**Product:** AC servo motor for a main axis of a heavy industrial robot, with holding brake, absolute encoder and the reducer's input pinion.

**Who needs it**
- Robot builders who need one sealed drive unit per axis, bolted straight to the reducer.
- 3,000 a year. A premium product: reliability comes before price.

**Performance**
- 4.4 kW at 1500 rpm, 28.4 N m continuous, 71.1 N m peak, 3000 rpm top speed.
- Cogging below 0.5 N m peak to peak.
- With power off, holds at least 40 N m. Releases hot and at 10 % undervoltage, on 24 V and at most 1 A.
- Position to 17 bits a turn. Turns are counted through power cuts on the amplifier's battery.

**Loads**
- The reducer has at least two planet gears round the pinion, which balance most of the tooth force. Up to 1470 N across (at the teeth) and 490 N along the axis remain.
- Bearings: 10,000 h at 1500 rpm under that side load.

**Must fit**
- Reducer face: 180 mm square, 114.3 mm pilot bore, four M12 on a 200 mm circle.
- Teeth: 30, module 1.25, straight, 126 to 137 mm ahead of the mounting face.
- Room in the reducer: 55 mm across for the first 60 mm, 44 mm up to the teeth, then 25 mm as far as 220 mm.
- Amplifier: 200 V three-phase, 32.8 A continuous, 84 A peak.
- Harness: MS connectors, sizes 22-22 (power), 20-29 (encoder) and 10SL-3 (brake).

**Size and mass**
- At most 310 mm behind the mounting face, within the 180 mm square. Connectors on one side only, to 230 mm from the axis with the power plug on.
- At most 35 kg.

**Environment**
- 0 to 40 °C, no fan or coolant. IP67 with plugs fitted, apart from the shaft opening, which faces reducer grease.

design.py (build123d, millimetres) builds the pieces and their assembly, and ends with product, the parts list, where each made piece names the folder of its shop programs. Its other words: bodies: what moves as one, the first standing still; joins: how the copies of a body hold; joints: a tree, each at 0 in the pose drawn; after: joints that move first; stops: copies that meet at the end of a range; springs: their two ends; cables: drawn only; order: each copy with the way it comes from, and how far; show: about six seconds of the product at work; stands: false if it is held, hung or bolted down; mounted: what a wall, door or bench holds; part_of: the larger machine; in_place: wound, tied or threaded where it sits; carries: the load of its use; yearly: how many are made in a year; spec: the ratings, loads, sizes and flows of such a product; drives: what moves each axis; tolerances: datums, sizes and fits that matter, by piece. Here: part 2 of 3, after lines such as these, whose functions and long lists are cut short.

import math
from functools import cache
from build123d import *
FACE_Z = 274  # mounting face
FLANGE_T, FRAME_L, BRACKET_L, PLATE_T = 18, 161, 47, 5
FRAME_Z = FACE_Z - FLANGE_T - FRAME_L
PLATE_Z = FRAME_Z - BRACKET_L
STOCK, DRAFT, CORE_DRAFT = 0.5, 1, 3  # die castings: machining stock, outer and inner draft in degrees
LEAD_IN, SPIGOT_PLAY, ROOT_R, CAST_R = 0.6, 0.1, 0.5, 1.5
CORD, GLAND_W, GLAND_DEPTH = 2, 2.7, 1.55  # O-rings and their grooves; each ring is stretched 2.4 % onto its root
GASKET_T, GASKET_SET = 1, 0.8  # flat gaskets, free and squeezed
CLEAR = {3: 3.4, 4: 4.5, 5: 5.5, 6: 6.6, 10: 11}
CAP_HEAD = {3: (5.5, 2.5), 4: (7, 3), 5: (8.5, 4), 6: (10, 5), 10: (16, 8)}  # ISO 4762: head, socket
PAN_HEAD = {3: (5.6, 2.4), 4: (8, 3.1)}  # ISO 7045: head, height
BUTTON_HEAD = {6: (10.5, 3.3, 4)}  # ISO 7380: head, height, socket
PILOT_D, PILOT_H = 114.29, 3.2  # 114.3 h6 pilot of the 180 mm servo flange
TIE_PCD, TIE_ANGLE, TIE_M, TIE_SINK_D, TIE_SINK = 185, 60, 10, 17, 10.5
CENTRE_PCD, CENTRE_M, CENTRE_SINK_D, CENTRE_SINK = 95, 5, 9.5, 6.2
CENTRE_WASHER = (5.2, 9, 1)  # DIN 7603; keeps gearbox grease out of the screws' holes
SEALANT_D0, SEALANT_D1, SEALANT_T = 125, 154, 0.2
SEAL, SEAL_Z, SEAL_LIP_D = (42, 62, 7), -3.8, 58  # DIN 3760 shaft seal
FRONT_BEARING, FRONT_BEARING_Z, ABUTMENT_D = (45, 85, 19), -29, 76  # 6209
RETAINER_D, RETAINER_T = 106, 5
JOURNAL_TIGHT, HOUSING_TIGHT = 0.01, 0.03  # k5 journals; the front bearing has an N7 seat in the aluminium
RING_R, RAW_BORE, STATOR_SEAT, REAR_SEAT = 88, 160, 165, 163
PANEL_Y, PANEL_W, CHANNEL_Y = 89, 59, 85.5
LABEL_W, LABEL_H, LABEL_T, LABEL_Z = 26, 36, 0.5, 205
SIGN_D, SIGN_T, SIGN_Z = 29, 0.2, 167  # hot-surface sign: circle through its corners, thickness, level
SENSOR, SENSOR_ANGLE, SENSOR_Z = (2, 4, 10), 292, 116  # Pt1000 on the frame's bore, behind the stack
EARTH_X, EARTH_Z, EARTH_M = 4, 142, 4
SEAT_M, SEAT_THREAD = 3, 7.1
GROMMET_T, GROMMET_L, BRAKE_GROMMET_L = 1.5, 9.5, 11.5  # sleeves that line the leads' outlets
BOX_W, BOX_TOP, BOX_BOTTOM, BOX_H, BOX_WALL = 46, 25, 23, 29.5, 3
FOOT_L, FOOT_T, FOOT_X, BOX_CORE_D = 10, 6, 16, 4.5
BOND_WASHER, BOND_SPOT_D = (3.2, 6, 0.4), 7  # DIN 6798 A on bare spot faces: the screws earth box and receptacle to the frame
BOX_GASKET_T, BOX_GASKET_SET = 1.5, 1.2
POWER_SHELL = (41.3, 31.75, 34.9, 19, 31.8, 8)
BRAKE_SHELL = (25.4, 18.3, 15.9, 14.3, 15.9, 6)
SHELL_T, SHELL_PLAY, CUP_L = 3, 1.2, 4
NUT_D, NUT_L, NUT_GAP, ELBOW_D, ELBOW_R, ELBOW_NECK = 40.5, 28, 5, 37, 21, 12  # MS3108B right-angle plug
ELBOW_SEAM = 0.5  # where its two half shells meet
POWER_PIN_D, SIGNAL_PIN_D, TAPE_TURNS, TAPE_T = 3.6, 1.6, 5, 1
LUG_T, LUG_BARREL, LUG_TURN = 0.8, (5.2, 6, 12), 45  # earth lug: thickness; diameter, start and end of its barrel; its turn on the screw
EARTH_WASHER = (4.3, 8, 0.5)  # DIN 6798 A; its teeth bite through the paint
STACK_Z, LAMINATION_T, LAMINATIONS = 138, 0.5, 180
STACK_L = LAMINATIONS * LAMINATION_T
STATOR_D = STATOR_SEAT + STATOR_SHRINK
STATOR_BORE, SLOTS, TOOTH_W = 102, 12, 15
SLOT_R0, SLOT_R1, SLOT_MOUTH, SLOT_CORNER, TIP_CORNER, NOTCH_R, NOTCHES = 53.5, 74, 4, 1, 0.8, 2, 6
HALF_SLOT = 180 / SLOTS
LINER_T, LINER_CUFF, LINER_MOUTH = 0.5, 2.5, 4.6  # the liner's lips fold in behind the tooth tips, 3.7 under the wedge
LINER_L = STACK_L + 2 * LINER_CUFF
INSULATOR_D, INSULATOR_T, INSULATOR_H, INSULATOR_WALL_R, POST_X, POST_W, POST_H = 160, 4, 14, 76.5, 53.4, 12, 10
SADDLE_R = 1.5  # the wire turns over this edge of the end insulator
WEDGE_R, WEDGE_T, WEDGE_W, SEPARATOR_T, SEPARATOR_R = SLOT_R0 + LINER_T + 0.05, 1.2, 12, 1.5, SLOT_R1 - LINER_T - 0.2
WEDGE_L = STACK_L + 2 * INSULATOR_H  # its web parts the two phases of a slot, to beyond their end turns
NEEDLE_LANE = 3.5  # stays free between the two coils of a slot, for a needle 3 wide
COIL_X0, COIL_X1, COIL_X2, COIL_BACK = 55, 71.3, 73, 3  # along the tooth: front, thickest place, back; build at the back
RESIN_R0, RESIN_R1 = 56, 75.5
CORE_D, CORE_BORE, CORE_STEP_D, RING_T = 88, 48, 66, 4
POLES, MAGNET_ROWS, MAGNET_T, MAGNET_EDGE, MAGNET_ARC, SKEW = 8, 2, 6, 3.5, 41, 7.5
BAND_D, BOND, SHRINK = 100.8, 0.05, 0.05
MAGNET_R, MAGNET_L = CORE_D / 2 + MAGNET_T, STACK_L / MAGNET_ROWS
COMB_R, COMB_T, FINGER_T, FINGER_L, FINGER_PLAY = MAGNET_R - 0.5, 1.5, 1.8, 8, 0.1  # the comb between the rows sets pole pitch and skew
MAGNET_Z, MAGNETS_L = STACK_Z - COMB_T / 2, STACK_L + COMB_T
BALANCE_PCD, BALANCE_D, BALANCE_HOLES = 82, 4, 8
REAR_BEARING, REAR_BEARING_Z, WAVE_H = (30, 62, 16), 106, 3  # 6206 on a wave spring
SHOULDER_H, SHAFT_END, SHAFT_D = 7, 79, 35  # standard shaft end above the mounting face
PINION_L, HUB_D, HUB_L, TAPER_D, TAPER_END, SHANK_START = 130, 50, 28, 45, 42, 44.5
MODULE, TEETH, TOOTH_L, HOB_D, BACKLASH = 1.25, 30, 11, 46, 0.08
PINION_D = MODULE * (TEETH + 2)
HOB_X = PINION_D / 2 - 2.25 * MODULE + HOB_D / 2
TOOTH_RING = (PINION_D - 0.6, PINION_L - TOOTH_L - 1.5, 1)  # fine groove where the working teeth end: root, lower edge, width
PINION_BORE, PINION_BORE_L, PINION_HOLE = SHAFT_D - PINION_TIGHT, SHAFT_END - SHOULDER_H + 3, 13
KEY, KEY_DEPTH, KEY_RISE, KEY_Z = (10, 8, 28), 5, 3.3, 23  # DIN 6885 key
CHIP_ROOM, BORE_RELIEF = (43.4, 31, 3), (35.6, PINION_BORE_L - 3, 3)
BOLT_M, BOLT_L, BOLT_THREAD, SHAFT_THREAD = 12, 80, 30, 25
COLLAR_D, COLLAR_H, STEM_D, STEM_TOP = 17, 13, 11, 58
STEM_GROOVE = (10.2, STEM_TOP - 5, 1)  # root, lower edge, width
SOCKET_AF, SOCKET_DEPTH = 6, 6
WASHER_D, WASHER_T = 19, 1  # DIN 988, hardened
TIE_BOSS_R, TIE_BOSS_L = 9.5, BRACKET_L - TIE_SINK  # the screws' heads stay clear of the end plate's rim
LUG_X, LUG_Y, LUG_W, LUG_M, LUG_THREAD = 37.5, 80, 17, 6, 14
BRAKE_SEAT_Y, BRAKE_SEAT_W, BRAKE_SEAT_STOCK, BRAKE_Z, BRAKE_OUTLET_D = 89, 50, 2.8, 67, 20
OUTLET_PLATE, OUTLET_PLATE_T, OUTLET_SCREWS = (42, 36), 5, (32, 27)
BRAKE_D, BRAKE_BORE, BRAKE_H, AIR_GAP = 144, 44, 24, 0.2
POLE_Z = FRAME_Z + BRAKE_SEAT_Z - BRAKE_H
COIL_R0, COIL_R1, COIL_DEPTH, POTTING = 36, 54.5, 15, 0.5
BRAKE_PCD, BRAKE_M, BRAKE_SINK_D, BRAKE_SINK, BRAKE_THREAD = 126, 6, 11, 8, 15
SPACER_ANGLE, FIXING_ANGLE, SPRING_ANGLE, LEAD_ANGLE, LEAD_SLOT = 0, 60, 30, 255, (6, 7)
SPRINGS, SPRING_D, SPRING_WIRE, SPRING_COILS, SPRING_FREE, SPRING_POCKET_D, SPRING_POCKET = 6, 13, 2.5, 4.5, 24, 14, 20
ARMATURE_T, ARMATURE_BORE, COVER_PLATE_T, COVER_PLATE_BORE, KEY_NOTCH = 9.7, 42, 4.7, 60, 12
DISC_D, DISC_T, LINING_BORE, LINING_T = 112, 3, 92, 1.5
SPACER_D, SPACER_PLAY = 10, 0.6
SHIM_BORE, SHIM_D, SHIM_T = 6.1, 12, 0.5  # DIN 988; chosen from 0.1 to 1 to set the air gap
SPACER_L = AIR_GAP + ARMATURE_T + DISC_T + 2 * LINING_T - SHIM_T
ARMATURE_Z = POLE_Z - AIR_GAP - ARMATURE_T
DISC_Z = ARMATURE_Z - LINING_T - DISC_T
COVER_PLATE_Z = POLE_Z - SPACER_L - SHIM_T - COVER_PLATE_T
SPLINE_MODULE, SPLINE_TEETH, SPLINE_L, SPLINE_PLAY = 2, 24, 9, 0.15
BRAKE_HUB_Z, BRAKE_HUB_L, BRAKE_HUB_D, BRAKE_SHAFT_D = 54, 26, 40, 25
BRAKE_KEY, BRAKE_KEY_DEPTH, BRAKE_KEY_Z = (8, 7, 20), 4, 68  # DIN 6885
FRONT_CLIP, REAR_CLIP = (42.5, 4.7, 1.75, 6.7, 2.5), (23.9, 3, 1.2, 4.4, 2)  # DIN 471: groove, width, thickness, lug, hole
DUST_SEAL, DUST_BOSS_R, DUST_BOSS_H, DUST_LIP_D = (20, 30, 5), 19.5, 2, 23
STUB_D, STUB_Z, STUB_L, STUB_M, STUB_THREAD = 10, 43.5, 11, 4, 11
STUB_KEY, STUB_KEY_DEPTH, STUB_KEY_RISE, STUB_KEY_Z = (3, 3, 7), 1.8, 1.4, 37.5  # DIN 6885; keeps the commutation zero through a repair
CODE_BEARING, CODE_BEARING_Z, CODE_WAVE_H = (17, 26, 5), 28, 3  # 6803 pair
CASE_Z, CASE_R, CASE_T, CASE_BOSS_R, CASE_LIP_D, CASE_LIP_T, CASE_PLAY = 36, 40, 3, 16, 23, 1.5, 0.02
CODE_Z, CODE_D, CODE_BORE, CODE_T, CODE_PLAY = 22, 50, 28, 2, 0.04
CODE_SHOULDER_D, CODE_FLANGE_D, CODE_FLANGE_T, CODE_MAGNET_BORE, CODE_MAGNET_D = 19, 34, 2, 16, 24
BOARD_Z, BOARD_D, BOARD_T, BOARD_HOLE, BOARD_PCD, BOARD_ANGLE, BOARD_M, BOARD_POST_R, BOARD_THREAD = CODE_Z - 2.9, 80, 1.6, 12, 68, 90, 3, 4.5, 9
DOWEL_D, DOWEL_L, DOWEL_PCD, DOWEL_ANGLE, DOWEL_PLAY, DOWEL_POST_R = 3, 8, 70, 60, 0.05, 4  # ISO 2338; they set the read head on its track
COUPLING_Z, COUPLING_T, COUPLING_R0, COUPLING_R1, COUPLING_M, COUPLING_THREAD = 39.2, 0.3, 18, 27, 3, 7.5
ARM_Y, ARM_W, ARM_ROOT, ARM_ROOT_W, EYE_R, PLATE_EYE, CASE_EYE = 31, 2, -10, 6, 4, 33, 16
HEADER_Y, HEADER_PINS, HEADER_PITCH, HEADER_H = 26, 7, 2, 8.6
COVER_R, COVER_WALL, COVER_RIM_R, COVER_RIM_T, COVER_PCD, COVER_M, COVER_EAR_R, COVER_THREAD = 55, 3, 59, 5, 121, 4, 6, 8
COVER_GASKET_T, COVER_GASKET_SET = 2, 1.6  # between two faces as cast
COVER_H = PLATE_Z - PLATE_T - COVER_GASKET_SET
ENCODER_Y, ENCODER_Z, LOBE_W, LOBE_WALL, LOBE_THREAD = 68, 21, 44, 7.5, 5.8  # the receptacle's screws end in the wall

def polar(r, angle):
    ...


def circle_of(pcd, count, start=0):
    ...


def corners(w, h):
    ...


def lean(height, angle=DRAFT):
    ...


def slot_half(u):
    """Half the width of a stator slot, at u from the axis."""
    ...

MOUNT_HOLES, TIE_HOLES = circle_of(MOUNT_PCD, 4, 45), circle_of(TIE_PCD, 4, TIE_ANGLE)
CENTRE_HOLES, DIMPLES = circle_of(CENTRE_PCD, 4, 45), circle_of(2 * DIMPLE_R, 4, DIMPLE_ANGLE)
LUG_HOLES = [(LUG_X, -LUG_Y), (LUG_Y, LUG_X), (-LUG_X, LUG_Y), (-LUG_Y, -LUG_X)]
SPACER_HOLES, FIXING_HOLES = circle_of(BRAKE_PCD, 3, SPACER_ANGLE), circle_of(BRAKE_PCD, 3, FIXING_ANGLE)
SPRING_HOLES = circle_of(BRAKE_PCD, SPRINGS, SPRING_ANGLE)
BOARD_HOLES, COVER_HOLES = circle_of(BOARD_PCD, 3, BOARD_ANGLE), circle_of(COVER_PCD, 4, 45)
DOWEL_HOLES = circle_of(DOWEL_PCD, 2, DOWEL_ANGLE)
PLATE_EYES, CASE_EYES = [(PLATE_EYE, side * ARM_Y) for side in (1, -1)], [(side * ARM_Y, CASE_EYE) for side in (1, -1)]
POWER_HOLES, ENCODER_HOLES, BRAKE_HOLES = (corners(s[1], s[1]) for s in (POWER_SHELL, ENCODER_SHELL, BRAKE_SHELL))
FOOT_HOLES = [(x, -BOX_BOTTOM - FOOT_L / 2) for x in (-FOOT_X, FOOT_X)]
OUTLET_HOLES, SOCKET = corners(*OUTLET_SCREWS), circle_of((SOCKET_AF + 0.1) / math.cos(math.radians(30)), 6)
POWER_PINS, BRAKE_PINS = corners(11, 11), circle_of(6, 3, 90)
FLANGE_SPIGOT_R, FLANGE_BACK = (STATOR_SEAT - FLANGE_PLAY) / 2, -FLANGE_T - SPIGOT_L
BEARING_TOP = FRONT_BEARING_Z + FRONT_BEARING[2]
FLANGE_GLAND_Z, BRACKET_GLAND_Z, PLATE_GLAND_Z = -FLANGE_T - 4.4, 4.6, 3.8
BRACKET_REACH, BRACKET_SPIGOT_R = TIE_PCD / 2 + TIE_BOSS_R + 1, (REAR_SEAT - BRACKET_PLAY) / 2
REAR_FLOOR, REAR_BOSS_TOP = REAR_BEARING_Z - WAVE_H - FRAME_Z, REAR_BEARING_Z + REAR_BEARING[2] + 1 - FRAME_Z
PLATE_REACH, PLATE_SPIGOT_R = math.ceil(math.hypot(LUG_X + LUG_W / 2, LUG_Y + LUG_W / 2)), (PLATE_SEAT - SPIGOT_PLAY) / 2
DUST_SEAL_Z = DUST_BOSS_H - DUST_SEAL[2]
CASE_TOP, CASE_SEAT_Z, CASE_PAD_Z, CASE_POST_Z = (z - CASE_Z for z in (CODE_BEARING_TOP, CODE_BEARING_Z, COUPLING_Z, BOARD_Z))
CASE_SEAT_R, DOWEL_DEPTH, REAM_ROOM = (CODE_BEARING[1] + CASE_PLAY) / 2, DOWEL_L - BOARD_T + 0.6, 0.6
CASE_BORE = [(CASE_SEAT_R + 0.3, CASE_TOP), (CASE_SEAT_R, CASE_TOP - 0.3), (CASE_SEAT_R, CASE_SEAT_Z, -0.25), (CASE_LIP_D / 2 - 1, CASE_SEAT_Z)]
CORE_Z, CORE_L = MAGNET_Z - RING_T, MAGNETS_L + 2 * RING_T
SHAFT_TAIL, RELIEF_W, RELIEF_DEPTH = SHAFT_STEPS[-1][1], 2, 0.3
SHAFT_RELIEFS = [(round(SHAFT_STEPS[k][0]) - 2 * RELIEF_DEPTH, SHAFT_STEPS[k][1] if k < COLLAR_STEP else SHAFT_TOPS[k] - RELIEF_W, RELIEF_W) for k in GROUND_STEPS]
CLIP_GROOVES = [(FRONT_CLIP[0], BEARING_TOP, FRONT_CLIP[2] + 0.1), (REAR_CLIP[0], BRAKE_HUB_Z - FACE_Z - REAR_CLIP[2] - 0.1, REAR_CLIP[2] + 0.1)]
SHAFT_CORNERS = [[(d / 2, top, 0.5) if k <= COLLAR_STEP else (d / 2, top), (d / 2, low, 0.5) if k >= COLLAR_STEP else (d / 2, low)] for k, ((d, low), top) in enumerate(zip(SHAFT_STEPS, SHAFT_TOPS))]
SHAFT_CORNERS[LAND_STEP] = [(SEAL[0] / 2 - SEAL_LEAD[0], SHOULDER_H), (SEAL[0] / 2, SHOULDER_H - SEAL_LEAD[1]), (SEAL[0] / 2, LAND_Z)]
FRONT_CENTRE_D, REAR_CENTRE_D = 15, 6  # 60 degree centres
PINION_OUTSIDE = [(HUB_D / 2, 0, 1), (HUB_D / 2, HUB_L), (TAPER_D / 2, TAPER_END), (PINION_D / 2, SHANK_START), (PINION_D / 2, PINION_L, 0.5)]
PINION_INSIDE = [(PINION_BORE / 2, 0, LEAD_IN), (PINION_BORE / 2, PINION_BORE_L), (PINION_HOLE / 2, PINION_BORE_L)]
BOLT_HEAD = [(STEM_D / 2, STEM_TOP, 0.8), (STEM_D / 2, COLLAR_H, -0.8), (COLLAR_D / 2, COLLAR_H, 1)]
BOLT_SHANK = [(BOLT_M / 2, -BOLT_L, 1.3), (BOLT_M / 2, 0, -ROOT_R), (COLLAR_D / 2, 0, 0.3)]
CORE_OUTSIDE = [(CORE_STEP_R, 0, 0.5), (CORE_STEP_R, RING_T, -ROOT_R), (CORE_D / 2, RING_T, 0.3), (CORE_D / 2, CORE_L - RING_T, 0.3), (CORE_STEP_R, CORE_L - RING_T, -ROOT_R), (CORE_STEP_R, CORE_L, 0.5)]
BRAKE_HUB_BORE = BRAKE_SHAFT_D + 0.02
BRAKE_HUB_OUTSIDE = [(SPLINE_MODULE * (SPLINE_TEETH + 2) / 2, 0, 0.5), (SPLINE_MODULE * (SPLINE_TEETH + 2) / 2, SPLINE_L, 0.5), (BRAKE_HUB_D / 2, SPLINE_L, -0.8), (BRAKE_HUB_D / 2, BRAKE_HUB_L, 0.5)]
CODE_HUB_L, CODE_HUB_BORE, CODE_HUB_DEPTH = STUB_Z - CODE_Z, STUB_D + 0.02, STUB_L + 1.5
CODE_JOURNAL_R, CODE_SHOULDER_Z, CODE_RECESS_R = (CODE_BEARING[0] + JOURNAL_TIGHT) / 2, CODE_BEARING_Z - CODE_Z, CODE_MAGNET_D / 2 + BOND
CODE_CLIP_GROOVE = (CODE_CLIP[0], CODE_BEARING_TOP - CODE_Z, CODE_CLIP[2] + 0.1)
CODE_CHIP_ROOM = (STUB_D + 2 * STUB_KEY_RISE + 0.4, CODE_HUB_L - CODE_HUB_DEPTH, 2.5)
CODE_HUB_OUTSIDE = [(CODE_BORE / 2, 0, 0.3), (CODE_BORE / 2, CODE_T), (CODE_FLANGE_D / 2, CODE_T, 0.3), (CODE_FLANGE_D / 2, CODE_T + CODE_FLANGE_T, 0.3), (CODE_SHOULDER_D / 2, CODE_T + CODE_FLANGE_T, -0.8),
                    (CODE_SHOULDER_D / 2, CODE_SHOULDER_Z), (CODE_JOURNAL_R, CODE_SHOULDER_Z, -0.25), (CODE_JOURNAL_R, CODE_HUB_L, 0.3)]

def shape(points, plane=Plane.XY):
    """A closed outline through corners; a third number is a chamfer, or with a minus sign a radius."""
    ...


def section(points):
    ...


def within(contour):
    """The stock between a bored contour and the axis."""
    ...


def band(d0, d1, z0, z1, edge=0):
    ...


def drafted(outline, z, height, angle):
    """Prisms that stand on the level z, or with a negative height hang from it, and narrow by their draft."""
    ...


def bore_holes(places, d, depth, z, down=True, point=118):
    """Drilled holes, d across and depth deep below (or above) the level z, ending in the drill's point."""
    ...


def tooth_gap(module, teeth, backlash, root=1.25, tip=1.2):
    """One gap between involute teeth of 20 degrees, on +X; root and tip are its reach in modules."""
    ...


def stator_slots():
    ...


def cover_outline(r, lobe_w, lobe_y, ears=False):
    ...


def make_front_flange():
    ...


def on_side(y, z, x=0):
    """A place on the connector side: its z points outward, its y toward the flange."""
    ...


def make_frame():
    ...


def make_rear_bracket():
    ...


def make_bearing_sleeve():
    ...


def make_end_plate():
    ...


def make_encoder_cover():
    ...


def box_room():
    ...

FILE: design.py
@cache
def cast_box():
    hole_r = (POWER_SHELL[4] + SHELL_PLAY) / 2
    with BuildPart() as p:
        with BuildSketch():
            with Locations((0, (BOX_TOP - BOX_BOTTOM) / 2)):
                RectangleRounded(BOX_W, BOX_TOP + BOX_BOTTOM, 2)
        extrude(amount=BOX_H, taper=DRAFT)
        with BuildSketch():
            with Locations((0, -BOX_BOTTOM)):
                RectangleRounded(BOX_W + 1, 2 * FOOT_L, 3)
        extrude(amount=FOOT_T, taper=2 * DRAFT)
        with BuildPart(mode=Mode.SUBTRACT) as room:
            add(drafted(box_room(), 0, BOX_H - BOX_WALL, 1.8 * DRAFT))
            fillet(room.edges().group_by(Axis.Z)[-1], ROOT_R)
        revolve(within([(hole_r, BOX_H - BOX_WALL), (hole_r + 0.3, BOX_H)]), Axis.Z, mode=Mode.SUBTRACT)
        # The screws' holes are cored from both ends
        with BuildPart(mode=Mode.PRIVATE) as pin:
            revolve(within([(BOX_CORE_D / 2, 0), (CLEAR[SEAT_M] / 2 + 0.15, BOX_H / 2), (BOX_CORE_D / 2, BOX_H)]), Axis.Z)
        with Locations(*POWER_HOLES):
            add(pin.part, mode=Mode.SUBTRACT)
    return p.part


def make_terminal_box():
    with BuildPart() as p:
        add(cast_box())
        with Locations(*[(x, y, FOOT_T) for x, y in FOOT_HOLES]):
            CounterBoreHole(CLEAR[SEAT_M] / 2, BOND_SPOT_D / 2, BOND_WASHER[2])
    return p.part


def make_outlet_plate():
    with BuildPart() as p:
        with BuildSketch():
            RectangleRounded(*OUTLET_PLATE, 3)
            Circle((BRAKE_SHELL[4] + SHELL_PLAY) / 2, mode=Mode.SUBTRACT)
            with Locations(*OUTLET_HOLES):
                Circle(CLEAR[SEAT_M] / 2, mode=Mode.SUBTRACT)
            with Locations(*BRAKE_HOLES):
                Circle(SEAT_M / 2, mode=Mode.SUBTRACT)
        extrude(amount=OUTLET_PLATE_T)
    return p.part


def make_nameplate():
    with BuildPart() as p:
        with BuildSketch():
            RectangleRounded(LABEL_W, LABEL_H, 1.5)
        extrude(amount=LABEL_T)
    return p.part


def make_hot_surface_sign():
    with BuildPart() as p:
        extrude(shape([(x, y, -2) for x, y in circle_of(SIGN_D, 3, 90)]), amount=SIGN_T, dir=(0, 0, 1))
    return p.part


def make_temperature_sensor():
    """Its origin is on the face that is glued to the frame."""
    with BuildPart() as p:
        Box(*SENSOR, align=(Align.MAX, Align.CENTER, Align.MIN))
    return p.part


def make_box_gasket():
    with BuildPart() as p:
        with BuildSketch():
            with Locations((0, (BOX_TOP + 1 - BOX_BOTTOM - FOOT_L) / 2)):
                RectangleRounded(BOX_W + 2, BOX_TOP + 1 + BOX_BOTTOM + FOOT_L, 2)
            with Locations((0, 1)):
                RectangleRounded(22, BOX_TOP + BOX_BOTTOM - 2 * BOX_WALL, 2, mode=Mode.SUBTRACT)
            RectangleRounded(BOX_W - 2 * BOX_WALL, 22, 2, mode=Mode.SUBTRACT)
            with Locations(*POWER_HOLES, *FOOT_HOLES):
                Circle(CLEAR[SEAT_M] / 2, mode=Mode.SUBTRACT)
        extrude(amount=BOX_GASKET_T)
    return p.part


def make_outlet_gasket():
    with BuildPart() as p:
        with BuildSketch():
            RectangleRounded(OUTLET_PLATE[0], OUTLET_PLATE[1] + 1, 3)
            Circle(BRAKE_OUTLET_D / 2, mode=Mode.SUBTRACT)
            with Locations(*OUTLET_HOLES):
                Circle(CLEAR[SEAT_M] / 2, mode=Mode.SUBTRACT)
        extrude(amount=GASKET_T)
    return p.part


def make_cover_gasket():
    with BuildPart() as p:
        with BuildSketch():
            add(cover_outline(COVER_RIM_R, LOBE_W + 6, ENCODER_Y, ears=True))
            add(cover_outline(COVER_R - COVER_WALL, LOBE_W - 2 * COVER_WALL, ENCODER_Y - LOBE_WALL), mode=Mode.SUBTRACT)
            with Locations(*COVER_HOLES):
                Circle(CLEAR[COVER_M] / 2, mode=Mode.SUBTRACT)
        extrude(amount=COVER_GASKET_T)
    return p.part


def make_bearing_retainer():
    with BuildPart() as p:
        with BuildSketch():
            Circle(RETAINER_D / 2)
            Circle(ABUTMENT_D / 2, mode=Mode.SUBTRACT)
            with Locations(*CENTRE_HOLES):
                Circle(CENTRE_M / 2, mode=Mode.SUBTRACT)
        extrude(amount=RETAINER_T)
    return p.part


# ---- Stator
def make_lamination():
    with BuildPart() as p:
        with BuildSketch():
            Circle(STATOR_D / 2)
            Circle(STATOR_BORE / 2, mode=Mode.SUBTRACT)
            add(stator_slots(), mode=Mode.SUBTRACT)
            with PolarLocations(STATOR_D / 2, NOTCHES, HALF_SLOT):
                Circle(NOTCH_R, mode=Mode.SUBTRACT)
        extrude(amount=LAMINATION_T)
    return p.part


def make_end_insulator():
    with BuildPart() as p:
        with BuildSketch():
            Circle(INSULATOR_D / 2)
            Circle(STATOR_BORE / 2 + 0.5, mode=Mode.SUBTRACT)
            add(stator_slots(), mode=Mode.SUBTRACT)
        extrude(amount=INSULATOR_T)
        # Each tooth's edges are rounded under the coil
        with BuildSketch(Plane.YZ.offset(COIL_X0 - 0.3), mode=Mode.PRIVATE) as edges:
            Rectangle(TOOTH_W + 2, 2 * INSULATOR_T)
            RectangleRounded(TOOTH_W, 2 * INSULATOR_T, SADDLE_R, mode=Mode.SUBTRACT)
        with BuildPart(mode=Mode.PRIVATE) as saddle:
            extrude(edges.sketch, amount=COIL_X2 - COIL_X0 + 0.4)
        with PolarLocations(0, SLOTS, HALF_SLOT):
            add(saddle.part, mode=Mode.SUBTRACT)
        # The wall and the posts keep the end turns off the frame and out of the bore
        revolve(section([(INSULATOR_WALL_R - 0.9, INSULATOR_T), (INSULATOR_WALL_R + 0.9, INSULATOR_T), (INSULATOR_WALL_R + 0.7, INSULATOR_H), (INSULATOR_WALL_R - 0.7, INSULATOR_H)]), Axis.Z)
        with BuildSketch(Plane.XY.offset(INSULATOR_T)):
            with PolarLocations(POST_X, SLOTS, HALF_SLOT):
                RectangleRounded(1.8, POST_W, 0.5)
        extrude(amount=POST_H - INSULATOR_T, taper=DRAFT)
    return p.part


def mirrored(half):
    return shape(half + [(u, -v, *edge) for u, v, *edge in reversed(half)])


def liner_profile():
    """A U that lines the slot, with a lip behind each tooth tip."""
    flank = lambda u: slot_half(u) - LINER_T / math.cos(math.radians(HALF_SLOT))
    front, back = SLOT_R0 + LINER_T, SLOT_R1 - LINER_T
    half = [(SLOT_R1, slot_half(SLOT_R1), -SLOT_CORNER), (SLOT_R0, slot_half(SLOT_R0), -TIP_CORNER), (SLOT_R0, LINER_MOUTH / 2),
            (front, LINER_MOUTH / 2), (front, flank(front), LINER_T - TIP_CORNER), (back, flank(back), LINER_T - SLOT_CORNER)]
    return mirrored(half)


def make_slot_liner():
    with BuildPart() as p:
        extrude(liner_profile(), amount=LINER_L, dir=(0, 0, 1))
    return p.part


def wedge_profile():
    """A T: its foot shuts the slot over the liner's lips, its web is the phase separator."""
    foot = WEDGE_R + WEDGE_T
    return mirrored([(WEDGE_R, WEDGE_W / 2, -0.4), (foot, WEDGE_W / 2, -0.4), (foot, SEPARATOR_T / 2, -0.4), (SEPARATOR_R, SEPARATOR_T / 2, -0.4)])


def make_slot_wedge():
    with BuildPart() as p:
        extrude(wedge_profile(), amount=WEDGE_L, dir=(0, 0, 1))
    return p.part


def coil_build(x):
    """How thick the winding lies on its tooth, at x from the axis."""
    return lean(x, HALF_SLOT) - NEEDLE_LANE / 2 / math.cos(math.radians(HALF_SLOT)) - TOOTH_W / 2 - LINER_T


def coil_outside(skin=0):
    with BuildPart() as p:
        for x, build in ((COIL_X0 - skin, coil_build(COIL_X0)), (COIL_X1, coil_build(COIL_X1)), (COIL_X2 + skin, COIL_BACK)):
            with BuildSketch(Plane.YZ.offset(x)):
                RectangleRounded(TOOTH_W + 2 * (LINER_T + build + skin), STACK_L + 2 * (INSULATOR_T + build + skin), SADDLE_R + build + skin)
        loft(ruled=True)
    return p.part


def make_stator_coil():
    """58 turns of one 1.25 mm wire, needle-wound round the tooth on +X; they fill 36 % of the slot."""
    with BuildPart() as p:
        add(coil_outside())
        with BuildSketch(Plane.YZ):
            RectangleRounded(TOOTH_W + 2 * LINER_T, STACK_L + 2 * INSULATOR_T, SADDLE_R)
        extrude(amount=STATOR_D / 2, mode=Mode.SUBTRACT)
    return p.part


def make_winding_resin():
    """What sets between the end turns; the resin in the slots and between the wires is not drawn"""
    with BuildPart() as p:
        revolve(section([(RESIN_R0, 0), (RESIN_R1, 0), *[(r, coil_build(r) - 2) for r in (RESIN_R1, RESIN_R0)]]), Axis.Z)
        with Locations((0, 0, -STACK_L / 2 - INSULATOR_T)), PolarLocations(0, SLOTS, HALF_SLOT):
            add(coil_outside(BOND), mode=Mode.SUBTRACT)
        with PolarLocations((WEDGE_R + SEPARATOR_R) / 2, SLOTS):
            Box(SEPARATOR_R - WEDGE_R + 2 * BOND, SEPARATOR_T + 2 * BOND, 2 * INSULATOR_H, mode=Mode.SUBTRACT)
    return p.part


# ---- Rotor
def keyway(key, depth, shaft_d, z):
    with BuildSketch(Plane.YZ.offset(shaft_d / 2 - depth)) as s:
        with Locations((0, z)):
            SlotOverall(key[2], key[0], rotation=90)
    return s.sketch


def centre(d, thread, z, way):
    """A 60 degree centre, d across, in the mouth of a tapped hole."""
    return within([(d / 2, z), (thread / 2, z + way * (d - thread) / 2 * math.sqrt(3))])


def make_shaft():
    with BuildPart() as p:
        revolve(within([corner for step in SHAFT_CORNERS for corner in step]), Axis.Z)
        for d, z, width in SHAFT_RELIEFS + CLIP_GROOVES:
            revolve(band(d, d + 6, z, z + width), Axis.Z, mode=Mode.SUBTRACT)
        add(bore_holes([(0, 0)], BOLT_M, SHAFT_THREAD + 4, SHAFT_END, point=140), mode=Mode.SUBTRACT)
        add(bore_holes([(0, 0)], STUB_M, STUB_THREAD + 2, SHAFT_TAIL, down=False, point=140), mode=Mode.SUBTRACT)
        revolve(centre(FRONT_CENTRE_D, BOLT_M, SHAFT_END, -1), Axis.Z, mode=Mode.SUBTRACT)
        revolve(centre(REAR_CENTRE_D, STUB_M, SHAFT_TAIL, 1), Axis.Z, mode=Mode.SUBTRACT)
        extrude(keyway(KEY, KEY_DEPTH, SHAFT_D, KEY_Z), amount=KEY_DEPTH, mode=Mode.SUBTRACT)
        extrude(keyway(BRAKE_KEY, BRAKE_KEY_DEPTH, BRAKE_SHAFT_D, BRAKE_KEY_Z - FACE_Z), amount=BRAKE_KEY_DEPTH, mode=Mode.SUBTRACT)
        extrude(keyway(STUB_KEY, STUB_KEY_DEPTH, STUB_D, STUB_KEY_Z - FACE_Z), amount=STUB_KEY_DEPTH, mode=Mode.SUBTRACT)
    return p.part


def make_rotor_core():
    with BuildPart() as p:
        revolve(section([(CORE_BORE / 2, 0, LEAD_IN), *CORE_OUTSIDE, (CORE_BORE / 2, CORE_L, LEAD_IN)]), Axis.Z)
    return p.part


def make_balance_ring():
    with BuildPart() as p:
        revolve(section([(CORE_STEP_D / 2, 0, LEAD_IN), (MAGNET_R, 0), (MAGNET_R, RING_T), (CORE_STEP_D / 2, RING_T)]), Axis.Z)
        with PolarLocations(BALANCE_PCD / 2, BALANCE_HOLES):
            Hole(BALANCE_D / 2)
    return p.part


def make_magnet():
    """Its back is one arc that falls away to the edges, against cogging"""
    inner, edge = CORE_D / 2 + BOND, CORE_D / 2 + MAGNET_EDGE
    with BuildPart() as p:
        with BuildSketch():
            with BuildLine():
                CenterArc((0, 0), inner, -MAGNET_ARC / 2, MAGNET_ARC)
                ThreePointArc(polar(edge, -MAGNET_ARC / 2), (MAGNET_R, 0), polar(edge, MAGNET_ARC / 2))
                for side in (0.5, -0.5):
                    Line(polar(inner, side * MAGNET_ARC), polar(edge, side * MAGNET_ARC))
            make_face()
        extrude(amount=MAGNET_L, dir=(0, 0, 1))
    return p.part


def make_magnet_comb():
    """A ring between the two rows; its fingers stand between the magnets, the front ones turned by the skew"""
    r0, gap = CORE_D / 2 + 2 * BOND, 360 / POLES - MAGNET_ARC
    finger = mirrored([(r, lean(r, gap / 2) - FINGER_PLAY / 2) for r in (r0, r0 + FINGER_T)])
    with BuildPart() as p:
        revolve(band(2 * r0, 2 * COMB_R, 0, COMB_T), Axis.Z)
        for z, length, turn in ((0, -FINGER_L, 0), (COMB_T, FINGER_L, SKEW)):
            with PolarLocations(0, POLES, 180 / POLES + turn):
                add(drafted(finger, z, length, DRAFT))
    return p.part


def hub_keyway(key, shaft_d, rise=KEY_RISE):
    with BuildSketch() as s:
        Rectangle(shaft_d / 2 + rise, key[0], align=(Align.MIN, Align.CENTER))
    return s.sketch


def make_pinion():
    gap, start = tooth_gap(MODULE, TEETH, BACKLASH), PINION_L - TOOTH_L
    hob = Axis((HOB_X, 0, start), (0, -1, 0))
    with BuildPart() as cut:
        extrude(Pos(0, 0, start) * gap, amount=TOOTH_L, dir=(0, 0, 1))
        revolve(Pos(0, 0, start) * gap, hob, 35)
    with BuildPart() as p:
        revolve(section([*PINION_OUTSIDE, (PINION_HOLE / 2, PINION_L), *reversed(PINION_INSIDE)]), Axis.Z)
        for d, z, width in (CHIP_ROOM, BORE_RELIEF):
            revolve(band(0, d, z, z + width), Axis.Z, mode=Mode.SUBTRACT)
        revolve(band(TOOTH_RING[0], PINION_D + 1, TOOTH_RING[1], TOOTH_RING[1] + TOOTH_RING[2]), Axis.Z, mode=Mode.SUBTRACT)
        extrude(hub_keyway(KEY, SHAFT_D), amount=CHIP_ROOM[1], mode=Mode.SUBTRACT)
        with PolarLocations(0, TEETH, 180 / TEETH):
            add(cut.part, mode=Mode.SUBTRACT)
    return p.part


def make_draw_bolt():
    with BuildPart() as p:
        revolve(within(BOLT_HEAD + BOLT_SHANK[::-1]), Axis.Z)
        revolve(band(STEM_GROOVE[0], STEM_D, STEM_GROOVE[1], STEM_GROOVE[1] + STEM_GROOVE[2]), Axis.Z, mode=Mode.SUBTRACT)
        add(bore_holes([(0, 0)], SOCKET_AF, SOCKET_DEPTH + 2, STEM_TOP, point=140), mode=Mode.SUBTRACT)
        extrude(shape(SOCKET, Plane.XY.offset(STEM_TOP)), amount=-SOCKET_DEPTH, mode=Mode.SUBTRACT)
    return p.part


# ---- Brake
def make_brake_body():
    with BuildPart() as p:
        revolve(band(BRAKE_BORE, BRAKE_D - SPIGOT_PLAY, 0, BRAKE_H, LEAD_IN), Axis.Z)
        revolve(band(2 * COIL_R0, 2 * COIL_R1, 0, COIL_DEPTH), Axis.Z, mode=Mode.SUBTRACT)
        with Locations(*SPRING_HOLES):
            Hole(SPRING_POCKET_D / 2, SPRING_POCKET)
        with Locations(*[Location(place, (180, 0, 0)) for place in FIXING_HOLES]):
            CounterBoreHole(CLEAR[BRAKE_M] / 2, BRAKE_SINK_D / 2, BRAKE_SINK)
        add(bore_holes(SPACER_HOLES, BRAKE_M, BRAKE_THREAD, 0, down=False, point=140), mode=Mode.SUBTRACT)
        with PolarLocations(BRAKE_PCD / 2, 1, LEAD_ANGLE):
            Box(BRAKE_D / 2 - COIL_R1 + 4, LEAD_SLOT[0], 2 * LEAD_SLOT[1], mode=Mode.SUBTRACT)
    return p.part


def brake_plate(bore, notches):
    """A ring with notches in its rim: (first angle, width) for each set of three."""
    with BuildSketch() as s:
        Circle(BRAKE_D / 2)
        Circle(bore / 2, mode=Mode.SUBTRACT)
        for angle, width in notches:
            with PolarLocations(BRAKE_PCD / 2 + 10, 3, angle):
                SlotCenterToCenter(20, width, mode=Mode.SUBTRACT)
        fillet([v for v in s.vertices() if abs(math.hypot(v.X, v.Y) - BRAKE_D / 2) < 0.01 and abs(v.Y) > 0.01], 1.5)
    return s.sketch


def make_brake_armature():
    with BuildPart() as p:
        extrude(brake_plate(ARMATURE_BORE, [(SPACER_ANGLE, SPACER_D + SPACER_PLAY), (FIXING_ANGLE, KEY_NOTCH)]), amount=ARMATURE_T)
    return p.part


def make_brake_cover_plate():
    with BuildPart() as p:
        extrude(brake_plate(COVER_PLATE_BORE, [(FIXING_ANGLE, KEY_NOTCH)]), amount=COVER_PLATE_T)
        with Locations(*SPACER_HOLES):
            Hole(CLEAR[BRAKE_M] / 2)
    return p.part


def make_brake_disc():
    """Its teeth stand in the hub's gaps, so each of its own gaps is a hub tooth with play."""
    with BuildPart() as p:
        with BuildSketch():
            Circle(DISC_D / 2)
            Circle(SPLINE_MODULE * (SPLINE_TEETH / 2 + 1.15), mode=Mode.SUBTRACT)
            with PolarLocations(0, SPLINE_TEETH, 180 / SPLINE_TEETH):
                add(tooth_gap(SPLINE_MODULE, SPLINE_TEETH, -SPLINE_PLAY, root=0.7, tip=1.4))
        extrude(amount=DISC_T)
    return p.part


def make_brake_hub():
    with BuildPart() as p:
        revolve(section([(BRAKE_HUB_BORE / 2, 0, 0.3), *BRAKE_HUB_OUTSIDE, (BRAKE_HUB_BORE / 2, BRAKE_HUB_L, 0.3)]), Axis.Z)
        with BuildSketch():
            with PolarLocations(0, SPLINE_TEETH, 180 / SPLINE_TEETH):
                add(tooth_gap(SPLINE_MODULE, SPLINE_TEETH, BACKLASH))
        extrude(amount=SPLINE_L, dir=(0, 0, 1), mode=Mode.SUBTRACT)
        extrude(hub_keyway(BRAKE_KEY, BRAKE_SHAFT_D), amount=BRAKE_HUB_L, mode=Mode.SUBTRACT)
    return p.part


def ring(d0, d1, height, edge=0):
    with BuildPart() as p:
        revolve(band(d0, d1, 0, height, edge), Axis.Z)
    return p.part


def make_brake_lining():
    return ring(LINING_BORE, DISC_D, LINING_T)


def make_brake_spacer():
    return ring(CLEAR[BRAKE_M], SPACER_D, SPACER_L)


def make_brake_spring():
    return ring(SPRING_D - 2 * SPRING_WIRE, SPRING_D, SPRING_POCKET + AIR_GAP)

def make_brake_coil():
    return ring(2 * (COIL_R0 + POTTING), 2 * (COIL_R1 - POTTING), COIL_DEPTH - 2 * POTTING)


def make_brake_potting():
    with BuildPart() as p:
        revolve(band(2 * (COIL_R0 + BOND), 2 * (COIL_R1 - BOND), POTTING, COIL_DEPTH), Axis.Z)
        with Locations((0, 0, 2 * POTTING)):
            add(make_brake_coil(), mode=Mode.SUBTRACT)
    return p.part


# ---- Encoder
def make_encoder_hub():
    """The encoder's spindle: the code disc has a pilot of its own, and the ring magnet lies in a recess."""
    floor = CODE_HUB_L - CODE_HUB_DEPTH
    with BuildPart() as p:
        revolve(section([(CLEAR[STUB_M] / 2, CODE_T), (CODE_RECESS_R, CODE_T, -0.25), (CODE_RECESS_R, 0, 0.3), *CODE_HUB_OUTSIDE,
                         (CODE_HUB_BORE / 2, CODE_HUB_L, 0.3), (CODE_HUB_BORE / 2, floor), (CLEAR[STUB_M] / 2, floor)]), Axis.Z)
        (root, z, width), (room, _, chips) = CODE_CLIP_GROOVE, CODE_CHIP_ROOM
        revolve(band(root, CODE_SHOULDER_D, z, z + width), Axis.Z, mode=Mode.SUBTRACT)
        revolve(band(0, room, floor, floor + chips), Axis.Z, mode=Mode.SUBTRACT)
        extrude(Pos(0, 0, floor + chips) * hub_keyway(STUB_KEY, STUB_D, STUB_KEY_RISE), amount=CODE_HUB_DEPTH, mode=Mode.SUBTRACT)
    return p.part


@cache
def cast_encoder_housing():
    top, lip, seat_r = CASE_TOP + STOCK, CASE_SEAT_Z - CASE_LIP_T, CODE_BEARING[1] / 2 - STOCK
    with BuildPart() as p:
        # Floor and bearing boss
        revolve(section([(seat_r + 0.2, top), (CASE_BOSS_R, top), (CASE_BOSS_R + 0.3, 0, -0.8), (CASE_R + STOCK + 0.2, 0), (CASE_R + STOCK, -CASE_T), (CASE_BOSS_R + 0.3, -CASE_T, -0.8), (CASE_BOSS_R, lip),
                         (CASE_LIP_D / 2, lip), (CASE_LIP_D / 2 + 0.1, CASE_SEAT_Z + STOCK), (seat_r - 0.3, CASE_SEAT_Z + STOCK)]), Axis.Z)
        # Posts for the board's screws and dowels, and pads for the coupling
        for places, r in ((BOARD_HOLES, BOARD_POST_R), (DOWEL_HOLES, DOWEL_POST_R)):
            with Locations(*[(x, y, -CASE_T) for x, y in places]):
                Cone(r - 1, r, STOCK - CASE_POST_Z - CASE_T, align=(Align.CENTER, Align.CENTER, Align.MAX))
        with Locations(*CASE_EYES):
            Cone(EYE_R + 0.3, EYE_R - 0.2, CASE_PAD_Z + STOCK, align=(Align.CENTER, Align.CENTER, Align.MIN))
        fillet([e for z in (0, -CASE_T) for e in p.edges().filter_by(GeomType.CIRCLE).filter_by_position(Axis.Z, z - 0.01, z + 0.01) if e.radius < 5], ROOT_R)
    return p.part


def make_encoder_housing():
    rim = 2 * CASE_R
    with BuildPart() as p:
        add(cast_encoder_housing())
        for stock in (band(rim, rim + 4, -CASE_T, 0), band(0, rim, CASE_POST_Z - 1, CASE_POST_Z), band(0, rim, CASE_TOP, CASE_TOP + 1), band(2 * COUPLING_R1, rim, CASE_PAD_Z, CASE_TOP), within(CASE_BORE)):
            revolve(stock, Axis.Z, mode=Mode.SUBTRACT)
        add(bore_holes(BOARD_HOLES, BOARD_M, BOARD_THREAD, CASE_POST_Z, down=False, point=140), mode=Mode.SUBTRACT)
        add(bore_holes(DOWEL_HOLES, DOWEL_D - JOURNAL_TIGHT, DOWEL_DEPTH + REAM_ROOM, CASE_POST_Z, down=False, point=140), mode=Mode.SUBTRACT)
        with Locations(*CASE_EYES):
            Hole(COUPLING_M / 2)
    return p.part


def make_encoder_coupling():
    """A stiff ring with two pairs of slender arms: each pair gives one way across the axis, and both give along it, but neither lets it turn."""
    with BuildSketch() as s:
        Circle(COUPLING_R1)
        for turn, eye in ((0, PLATE_EYE), (90, CASE_EYE)):
            with PolarLocations(0, 1, turn):
                with Locations((ARM_ROOT, 0)):
                    Rectangle(ARM_ROOT_W, 2 * ARM_Y + ARM_W)
                with Locations(*[((ARM_ROOT + eye) / 2, side * ARM_Y) for side in (1, -1)]):
                    Rectangle(eye - ARM_ROOT, ARM_W)
        with Locations(*PLATE_EYES, *CASE_EYES):
            Circle(EYE_R)
        fillet(s.vertices(), 0.8)
        Circle(COUPLING_R0, mode=Mode.SUBTRACT)
        with Locations(*PLATE_EYES, *CASE_EYES):
            Circle(CLEAR[COUPLING_M] / 2, mode=Mode.SUBTRACT)
    with BuildPart() as p:
        extrude(s.sketch, amount=COUPLING_T)
    return p.part


def make_encoder_board():
    """Its underside, with the sensors, faces the code disc; it is fitted turned over about X."""
    with BuildPart() as p:
        with BuildSketch():
            Circle(BOARD_D / 2)
            Circle(BOARD_HOLE / 2, mode=Mode.SUBTRACT)
            with Locations(*[(x, -y) for x, y in BOARD_HOLES]):
                Circle(1.6, mode=Mode.SUBTRACT)
            with Locations(*[(x, -y) for x, y in DOWEL_HOLES]):
                Circle((DOWEL_D + DOWEL_PLAY) / 2, mode=Mode.SUBTRACT)
        extrude(amount=BOARD_T)
    return p.part


def make_encoder_connector():
    """JST PH header with its keyed plug."""
    with BuildPart() as p:
        Box(HEADER_PITCH * (HEADER_PINS - 1) + 5.95, 5, HEADER_H - 2, align=(Align.CENTER, Align.CENTER, Align.MIN))
        Box(HEADER_PITCH * (HEADER_PINS - 1) + 3.8, 4.5, HEADER_H, align=(Align.CENTER, Align.CENTER, Align.MIN))
    return p.part


# ---- Bought parts
def hex_socket(across, z):
    with BuildSketch(Plane.XY.offset(z)) as s:
        RegularPolygon(across / 2, 6, major_radius=False)
    return s.sketch


def shank(m, length):
    return [(m / 2, 0), (m / 2, -length, min(0.12 * m, 0.6))]


def make_cap_screw(m, length):
    head, socket = CAP_HEAD[m]
    with BuildPart() as p:
        revolve(within([(head / 2, m, m / 10), (head / 2, 0), *shank(m, length)]), Axis.Z)
        extrude(hex_socket(socket, m), amount=-0.55 * m, mode=Mode.SUBTRACT)
    return p.part


def make_pan_screw(m, length):
    head, height = PAN_HEAD[m]
    with BuildPart() as p:
        revolve(within([(head / 2, height, -height / 2), (head / 2, 0), *shank(m, length)]), Axis.Z)
        with BuildSketch(Plane.XY.offset(height)):
            Rectangle(0.55 * head, m / 4)
            Rectangle(m / 4, 0.55 * head)
        extrude(amount=-0.6 * height, mode=Mode.SUBTRACT)
    return p.part


def make_button_screw(m, length):
    head, height, socket = BUTTON_HEAD[m]
    with BuildPart() as p:
        revolve(within([(head / 4, height), (0.42 * head, 0.65 * height, -3), (head / 2, 0.15 * height), (head / 2, 0), *shank(m, length)]), Axis.Z)
        extrude(hex_socket(socket, height), amount=-0.65 * height, mode=Mode.SUBTRACT)
    return p.part


def make_dowel(d, length):
    with BuildPart() as p:
        revolve(within([(d / 2, 0, d / 10), (d / 2, length, d / 10)]), Axis.Z)
    return p.part


def ring_sizes(bore, outside):
    """Of a ball bearing: the radius of its inner ring's land, the depth of its groove, and the radius of its edges."""
    height = outside - bore
    return (bore + 0.32 * height) / 2, min(1.5, 0.05 * height), 1 if height > 20 else 0.3


def make_inner_ring(bore, outside, width):
    land, groove, edge = ring_sizes(bore, outside)
    with BuildPart() as p:
        revolve(band(bore, 2 * land, 0, width, -edge), Axis.Z)
        revolve(section([(land, 0.3 * width), (land - groove, width / 2), (land, 0.7 * width)]), Axis.Z, mode=Mode.SUBTRACT)
    return p.part


def make_outer_ring(bore, outside, width):
    """With the path of its balls, which runs in the inner ring's groove, and both seals, which stand back from its faces."""
    land, groove, edge = ring_sizes(bore, outside)
    inner, race, seal = land + 0.1, (outside - 0.26 * (outside - bore)) / 2, 0.6 * edge
    with BuildPart() as p:
        revolve(section([(inner, seal), (race, seal), (race, 0), (outside / 2, 0, -edge), (outside / 2, width, -edge), (race, width), (race, width - seal), (inner, width - seal),
                         (inner, 0.7 * width), (inner - groove, width / 2), (inner, 0.3 * width)]), Axis.Z)
    return p.part


def make_lip_seal(bore, outside, width):
    """Open toward +Z, with a sealing lip there and a dust lip behind."""
    r0, r1 = bore / 2, outside / 2
    with BuildPart() as p:
        revolve(section([(r0, 0), (r1, 0, LEAD_IN), (r1, width), (r1 - 1.6, width), (r1 - 1.6, 1.6), (r0 + 2.2, 1.6), (r0 + 2.2, width - 1), (r0 + 0.8, width - 1),
                         (r0, width - 1.8), (r0, width - 2.3), (r0 + 0.9, 1.5), (r0, 0.5)]), Axis.Z)
    return p.part


def make_o_ring(spigot_r):
    """As it lies stretched on the root of its groove."""
    with BuildPart() as p:
        Torus(spigot_r - GLAND_DEPTH + CORD / 2, CORD / 2)
    return p.part


def make_key(width, height, length):
    with BuildPart() as p:
        with BuildSketch(Plane.YZ):
            SlotOverall(length, width, rotation=90)
        extrude(amount=height)
    return p.part


def make_snap_ring(groove, width, thickness, slit):
    with BuildPart() as p:
        with BuildSketch():
            Circle(groove / 2 + width)
            Circle(groove / 2, mode=Mode.SUBTRACT)
            Rectangle(groove, slit, align=(Align.MIN, Align.CENTER), mode=Mode.SUBTRACT)
        extrude(amount=thickness)
    return p.part


def make_circlip(groove, width, thickness, lug, hole):
    with BuildPart() as p:
        with BuildSketch():
            Circle(groove / 2 + lug)
            Rectangle(groove, 5 * hole, align=(Align.MIN, Align.CENTER), mode=Mode.INTERSECT)
            with Locations((-width / 4, 0)):
                Circle(groove / 2 + 0.75 * width)
            Circle(groove / 2, mode=Mode.SUBTRACT)
            Rectangle(groove, hole, align=(Align.MIN, Align.CENTER), mode=Mode.SUBTRACT)
            with Locations(*[((groove + lug) / 2 - 0.3, side * 1.5 * hole) for side in (-1, 1)]):
                Circle(hole / 2, mode=Mode.SUBTRACT)
        extrude(amount=thickness)
    return p.part


def shell_flange(shell):
    with BuildSketch() as s:
        RectangleRounded(shell[0], shell[0], 3)
        with Locations(*corners(shell[1], shell[1])):
            Circle(1.6, mode=Mode.SUBTRACT)
    return s.sketch


def make_receptacle(shell, pins, pin_d):
    _, _, thread, barrel, back_d, back = shell
    with BuildPart() as p:
        extrude(shell_flange(shell), amount=SHELL_T)
        revolve(within([(back_d / 2, -back), (back_d / 2, 0), (thread / 2, 0.5), (thread / 2, SHELL_T + barrel, 0.8), (thread / 2 - 2, SHELL_T + barrel), (thread / 2 - 2, SHELL_T + 4)]), Axis.Z)
        with Locations(*[(x, y, -back - CUP_L) for x, y in pins]):
            Cylinder(pin_d / 2, CUP_L + back + barrel - 1, align=(Align.CENTER, Align.CENTER, Align.MIN))
    return p.part


def make_shell_gasket(shell):
    with BuildPart() as p:
        extrude(shell_flange(shell), amount=GASKET_T)
        Hole(shell[4] / 2 + 0.2)
    return p.part


def make_power_plug():
    """Its origin is on the coupling nut's mouth; the split elbow turns toward the motor's rear."""
    thread, grip, bend = POWER_SHELL[2], POWER_SHELL[3] - NUT_GAP, NUT_L + ELBOW_NECK
    with BuildPart() as p:
        revolve(within([(thread / 2, grip), (thread / 2, 0), (NUT_D / 2, 0, 0.5), (NUT_D / 2, NUT_L, 0.5), (ELBOW_D / 2, NUT_L), (ELBOW_D / 2, bend)]), Axis.Z)
        with BuildSketch(Plane.XY.offset(bend)):
            Circle(ELBOW_D / 2)
        revolve(axis=Axis((0, -ELBOW_R, bend), (1, 0, 0)), revolution_arc=90)
        # Outlet with its cable clamp
        outlet = Plane((0, -ELBOW_R, bend + ELBOW_R), z_dir=(0, -1, 0))
        for d, length in ((ELBOW_D, 8), (ELBOW_D - 3, 24), (ELBOW_D - 11, 32)):
            with BuildSketch(outlet):
                Circle(d / 2)
            extrude(amount=length)
        # The seam of its half shells, outside and inside the bend
        with BuildSketch(Plane.XY.offset(NUT_L)) as seam:
            with GridLocations(0, ELBOW_D, 1, 2):
                Rectangle(ELBOW_SEAM, 2 * ELBOW_SEAM)
        extrude(amount=ELBOW_NECK, mode=Mode.SUBTRACT)
        revolve(Pos(0, 0, ELBOW_NECK) * seam.sketch, Axis((0, -ELBOW_R, bend), (1, 0, 0)), 90, mode=Mode.SUBTRACT)
        # Boss and screw that close the two half shells
        with Locations(Location((0, ELBOW_D / 2 + 1, NUT_L + 7), (0, 90, 0))):
            Cylinder(3.5, 14)
            Cylinder(2.4, 18)
        with Locations((0, ELBOW_D / 2, bend + 1)):
            Cylinder(2.4, 5, rotation=(90, 0, 0))
        # Socket insert
        with Locations((0, 0, grip)):
            Cylinder(thread / 2 - 2.2, grip - 0.5, align=(Align.CENTER, Align.CENTER, Align.MAX))
        with Locations(*POWER_PINS):
            Hole(POWER_PIN_D / 2, grip - 1)
    return p.part


def make_plug_tape():
    """Overlapping turns on the coupling nut."""
    step, r = (NUT_L - 1) / TAPE_TURNS, NUT_D / 2 + BOND
    with BuildPart() as p:
        revolve(section([(r, 0.5), *[corner for k in range(TAPE_TURNS) for corner in ((r + TAPE_T, 0.5 + k * step), (r + 1.6 * TAPE_T, 0.5 + (k + 1) * step))], (r, NUT_L - 0.5)]), Axis.Z)
    return p.part


def make_grommet(hole, length):
    return ring(hole - 2 * GROMMET_T, hole - 2 * BOND, length, 0.4)


def make_earth_lug():
    """Ring terminal; its barrel lies along -Y."""
    barrel, start, end = LUG_BARREL
    with BuildPart() as p:
        with BuildSketch():
            Circle(EARTH_WASHER[1] / 2)
            Rectangle(barrel - 1, start + 1, align=(Align.CENTER, Align.MAX))
            Circle(EARTH_M / 2 + 0.15, mode=Mode.SUBTRACT)
        extrude(amount=LUG_T)
        with Locations((0, -(start + end) / 2, barrel / 2 + 0.1)):
            Cylinder(barrel / 2, end - start, rotation=(90, 0, 0))
    return p.part


# ---- Places
def at(z, place=(0, 0), turn=0):
    return Location((*place, z), (0, 0, turn))


def under(z, place=(0, 0)):
    return Location((*place, z), (180, 0, 0))


BOX_Y = PANEL_Y + BOX_GASKET_SET
POWER_Y, OUTLET_Y = BOX_Y + BOX_H + GASKET_SET, BRAKE_SEAT_Y + GASKET_SET
BRAKE_Y, SIGNAL_Y = OUTLET_Y + OUTLET_PLATE_T + GASKET_SET, ENCODER_Y + GASKET_SET
PLUG_Y, SQUEEZE = POWER_Y + SHELL_T + NUT_GAP, (GASKET_T - GASKET_SET) / 2
PINION_Z = FACE_Z + SHOULDER_H
SLOT_ANGLES = [2 * k * HALF_SLOT for k in range(SLOTS)]

if __name__ == "__main__":
    lamination, insulator, liner, wedge, coil = make_lamination(), make_end_insulator(), make_slot_liner(), make_slot_wedge(), make_stator_coil()
    magnet, balance_ring, lining, spacer, spring = make_magnet(), make_balance_ring(), make_brake_lining(), make_brake_spacer(), make_brake_spring()
    flange_screw, bracket_screw, centre_screw = make_cap_screw(TIE_M, 30), make_cap_screw(TIE_M, 60), make_cap_screw(CENTRE_M, 35)
    fixing_screw, spacer_screw, plate_screw = make_cap_screw(BRAKE_M, 25), make_button_screw(BRAKE_M, 30), make_cap_screw(LUG_M, 16)
    cover_screw, board_screw, box_screw = make_pan_screw(COVER_M, 12), make_pan_screw(BOARD_M, 8), make_pan_screw(SEAT_M, 40)
    foot_screw, outlet_screw, shell_screw = make_pan_screw(SEAT_M, 12), make_pan_screw(SEAT_M, 10), make_pan_screw(SEAT_M, 8)
    centre_washer, shim, bond_washer, resin = ring(*CENTRE_WASHER), ring(SHIM_BORE, SHIM_D, SHIM_T), ring(*BOND_WASHER), make_winding_resin()
    code_outer, code_inner, dowel, coupling_screw = make_outer_ring(*CODE_BEARING), make_inner_ring(*CODE_BEARING), make_dowel(DOWEL_D, DOWEL_L), make_pan_screw(COUPLING_M, 6)
    assembly = Compound(children=[
        at(FRAME_Z) * make_frame(),  # Frame-1
        at(FACE_Z) * make_front_flange(),  # Front flange-1
        at(FRAME_Z) * make_rear_bracket(),  # Rear bracket-1
        at(PLATE_Z) * make_end_plate(),  # End plate-1
        at(COVER_H) * make_encoder_cover(),  # Encoder cover-1
        at(COVER_H - (COVER_GASKET_T - COVER_GASKET_SET) / 2) * make_cover_gasket(),  # Cover gasket-1
        on_side(PANEL_Y, LABEL_Z) * make_nameplate(),  # Nameplate-1
        on_side(PANEL_Y, SIGN_Z) * make_hot_surface_sign(),  # Hot surface sign-1
        at(SENSOR_Z, polar(REAR_SEAT / 2 - BOND, SENSOR_ANGLE), SENSOR_ANGLE) * make_temperature_sensor(),  # Temperature sensor-1
        at(FACE_Z) * ring(SEALANT_D0, SEALANT_D1, SEALANT_T),  # Flange sealant-1
        *[at(FACE_Z - TIE_SINK, place) * flange_screw for place in TIE_HOLES],  # Flange screw
        *[under(FRAME_Z - TIE_BOSS_L, place) * bracket_screw for place in TIE_HOLES],  # Bracket screw
        *[under(PLATE_Z - PLATE_T, place) * plate_screw for place in LUG_HOLES],  # End plate screw
        *[under(COVER_H - COVER_RIM_T, place) * cover_screw for place in COVER_HOLES],  # Cover screw
        at(FACE_Z + FLANGE_GLAND_Z) * make_o_ring(FLANGE_SPIGOT_R),  # Flange O-ring-1
        at(FRAME_Z + BRACKET_GLAND_Z) * make_o_ring(BRACKET_SPIGOT_R),  # Bracket O-ring-1
        at(PLATE_Z + PLATE_GLAND_Z) * make_o_ring(PLATE_SPIGOT_R),  # End plate O-ring-1
        at(FACE_Z + SEAL_Z) * make_lip_seal(*SEAL),  # Shaft seal-1
        at(PLATE_Z + DUST_SEAL_Z) * make_lip_seal(*DUST_SEAL),  # Dust seal-1
        at(FACE_Z + FRONT_BEARING_Z) * make_outer_ring(*FRONT_BEARING),  # Front bearing outer ring-1
        at(FACE_Z + FRONT_BEARING_Z) * make_inner_ring(*FRONT_BEARING),  # Front bearing inner ring-1
        at(FACE_Z + FRONT_BEARING_Z - RETAINER_T) * make_bearing_retainer(),  # Bearing retainer-1
        *[at(FACE_Z + PILOT_H - CENTRE_SINK, place) * centre_washer for place in CENTRE_HOLES],  # Centre washer
        *[at(FACE_Z + PILOT_H - CENTRE_SINK + CENTRE_WASHER[2], place) * centre_screw for place in CENTRE_HOLES],  # Centre screw
        at(FRAME_Z + REAR_FLOOR) * make_bearing_sleeve(),  # Bearing sleeve-1
        at(REAR_BEARING_Z) * make_outer_ring(*REAR_BEARING),  # Rear bearing outer ring-1
        at(REAR_BEARING_Z) * make_inner_ring(*REAR_BEARING),  # Rear bearing inner ring-1
        at(REAR_BEARING_Z - WAVE_H) * ring(REAR_BEARING[1] - 9, REAR_BEARING[1] - 1, WAVE_H),  # Wave spring-1
        *[at(STACK_Z + k * LAMINATION_T) * lamination for k in range(LAMINATIONS)],  # Lamination
        *[place * insulator for place in (at(STACK_Z + STACK_L), under(STACK_Z))],  # End insulator
        *[at(STACK_Z - LINER_CUFF, turn=angle) * liner for angle in SLOT_ANGLES],  # Slot liner
        *[at(STACK_Z - INSULATOR_H, turn=angle) * wedge for angle in SLOT_ANGLES],  # Slot wedge
        *[at(STACK_Z + STACK_L / 2, turn=angle + HALF_SLOT) * coil for angle in SLOT_ANGLES],  # Stator coil
        *[place * resin for place in (at(STACK_Z + STACK_L + INSULATOR_T), under(STACK_Z - INSULATOR_T))],  # Winding resin
        at(FACE_Z) * make_shaft(),  # Shaft-1
        at(CORE_Z) * make_rotor_core(),  # Rotor core-1
        at(MAGNET_Z + MAGNET_L) * make_magnet_comb(),  # Magnet comb-1
        *[at(MAGNET_Z + row * (MAGNET_L + COMB_T), turn=k * 360 / POLES + row * SKEW) * magnet for row in range(MAGNET_ROWS) for k in range(POLES)],  # Magnet
        *[place * balance_ring for place in (at(MAGNET_Z + MAGNETS_L), under(MAGNET_Z))],  # Balance ring
        at(MAGNET_Z - RING_T / 2) * ring(2 * (MAGNET_R + BOND), BAND_D, MAGNETS_L + RING_T),  # Magnet band-1
        at(FACE_Z + BEARING_TOP) * make_circlip(*FRONT_CLIP),  # Bearing circlip-1
        at(FACE_Z + KEY_Z, (SHAFT_D / 2 - KEY_DEPTH, 0)) * make_key(*KEY),  # Pinion key-1
        at(PINION_Z) * make_pinion(),  # Pinion-1
        at(PINION_Z + PINION_L) * ring(PINION_HOLE, WASHER_D, WASHER_T),  # Collar washer-1
        at(PINION_Z + PINION_L + WASHER_T) * make_draw_bolt(),  # Draw bolt-1
        at(POLE_Z) * make_brake_body(),  # Brake body-1
        at(POLE_Z + 2 * POTTING) * make_brake_coil(),  # Brake coil-1
        at(POLE_Z) * make_brake_potting(),  # Brake potting-1
        *[at(POLE_Z - AIR_GAP, place) * spring for place in SPRING_HOLES],  # Brake spring
        at(ARMATURE_Z) * make_brake_armature(),  # Brake armature-1
        at(DISC_Z) * make_brake_disc(),  # Brake disc-1
        *[at(z) * lining for z in (DISC_Z + DISC_T, DISC_Z - LINING_T)],  # Brake lining
        at(COVER_PLATE_Z) * make_brake_cover_plate(),  # Brake cover plate-1
        *[at(POLE_Z - SPACER_L, place) * spacer for place in SPACER_HOLES],  # Brake spacer
        *[at(COVER_PLATE_Z + COVER_PLATE_T, place) * shim for place in SPACER_HOLES],  # Brake shim
        *[under(COVER_PLATE_Z, place) * spacer_screw for place in SPACER_HOLES],  # Spacer screw
        *[under(POLE_Z + BRAKE_SINK, place) * fixing_screw for place in FIXING_HOLES],  # Brake screw
        at(BRAKE_HUB_Z) * make_brake_hub(),  # Brake hub-1
        at(BRAKE_KEY_Z, (BRAKE_SHAFT_D / 2 - BRAKE_KEY_DEPTH, 0)) * make_key(*BRAKE_KEY),  # Hub key-1
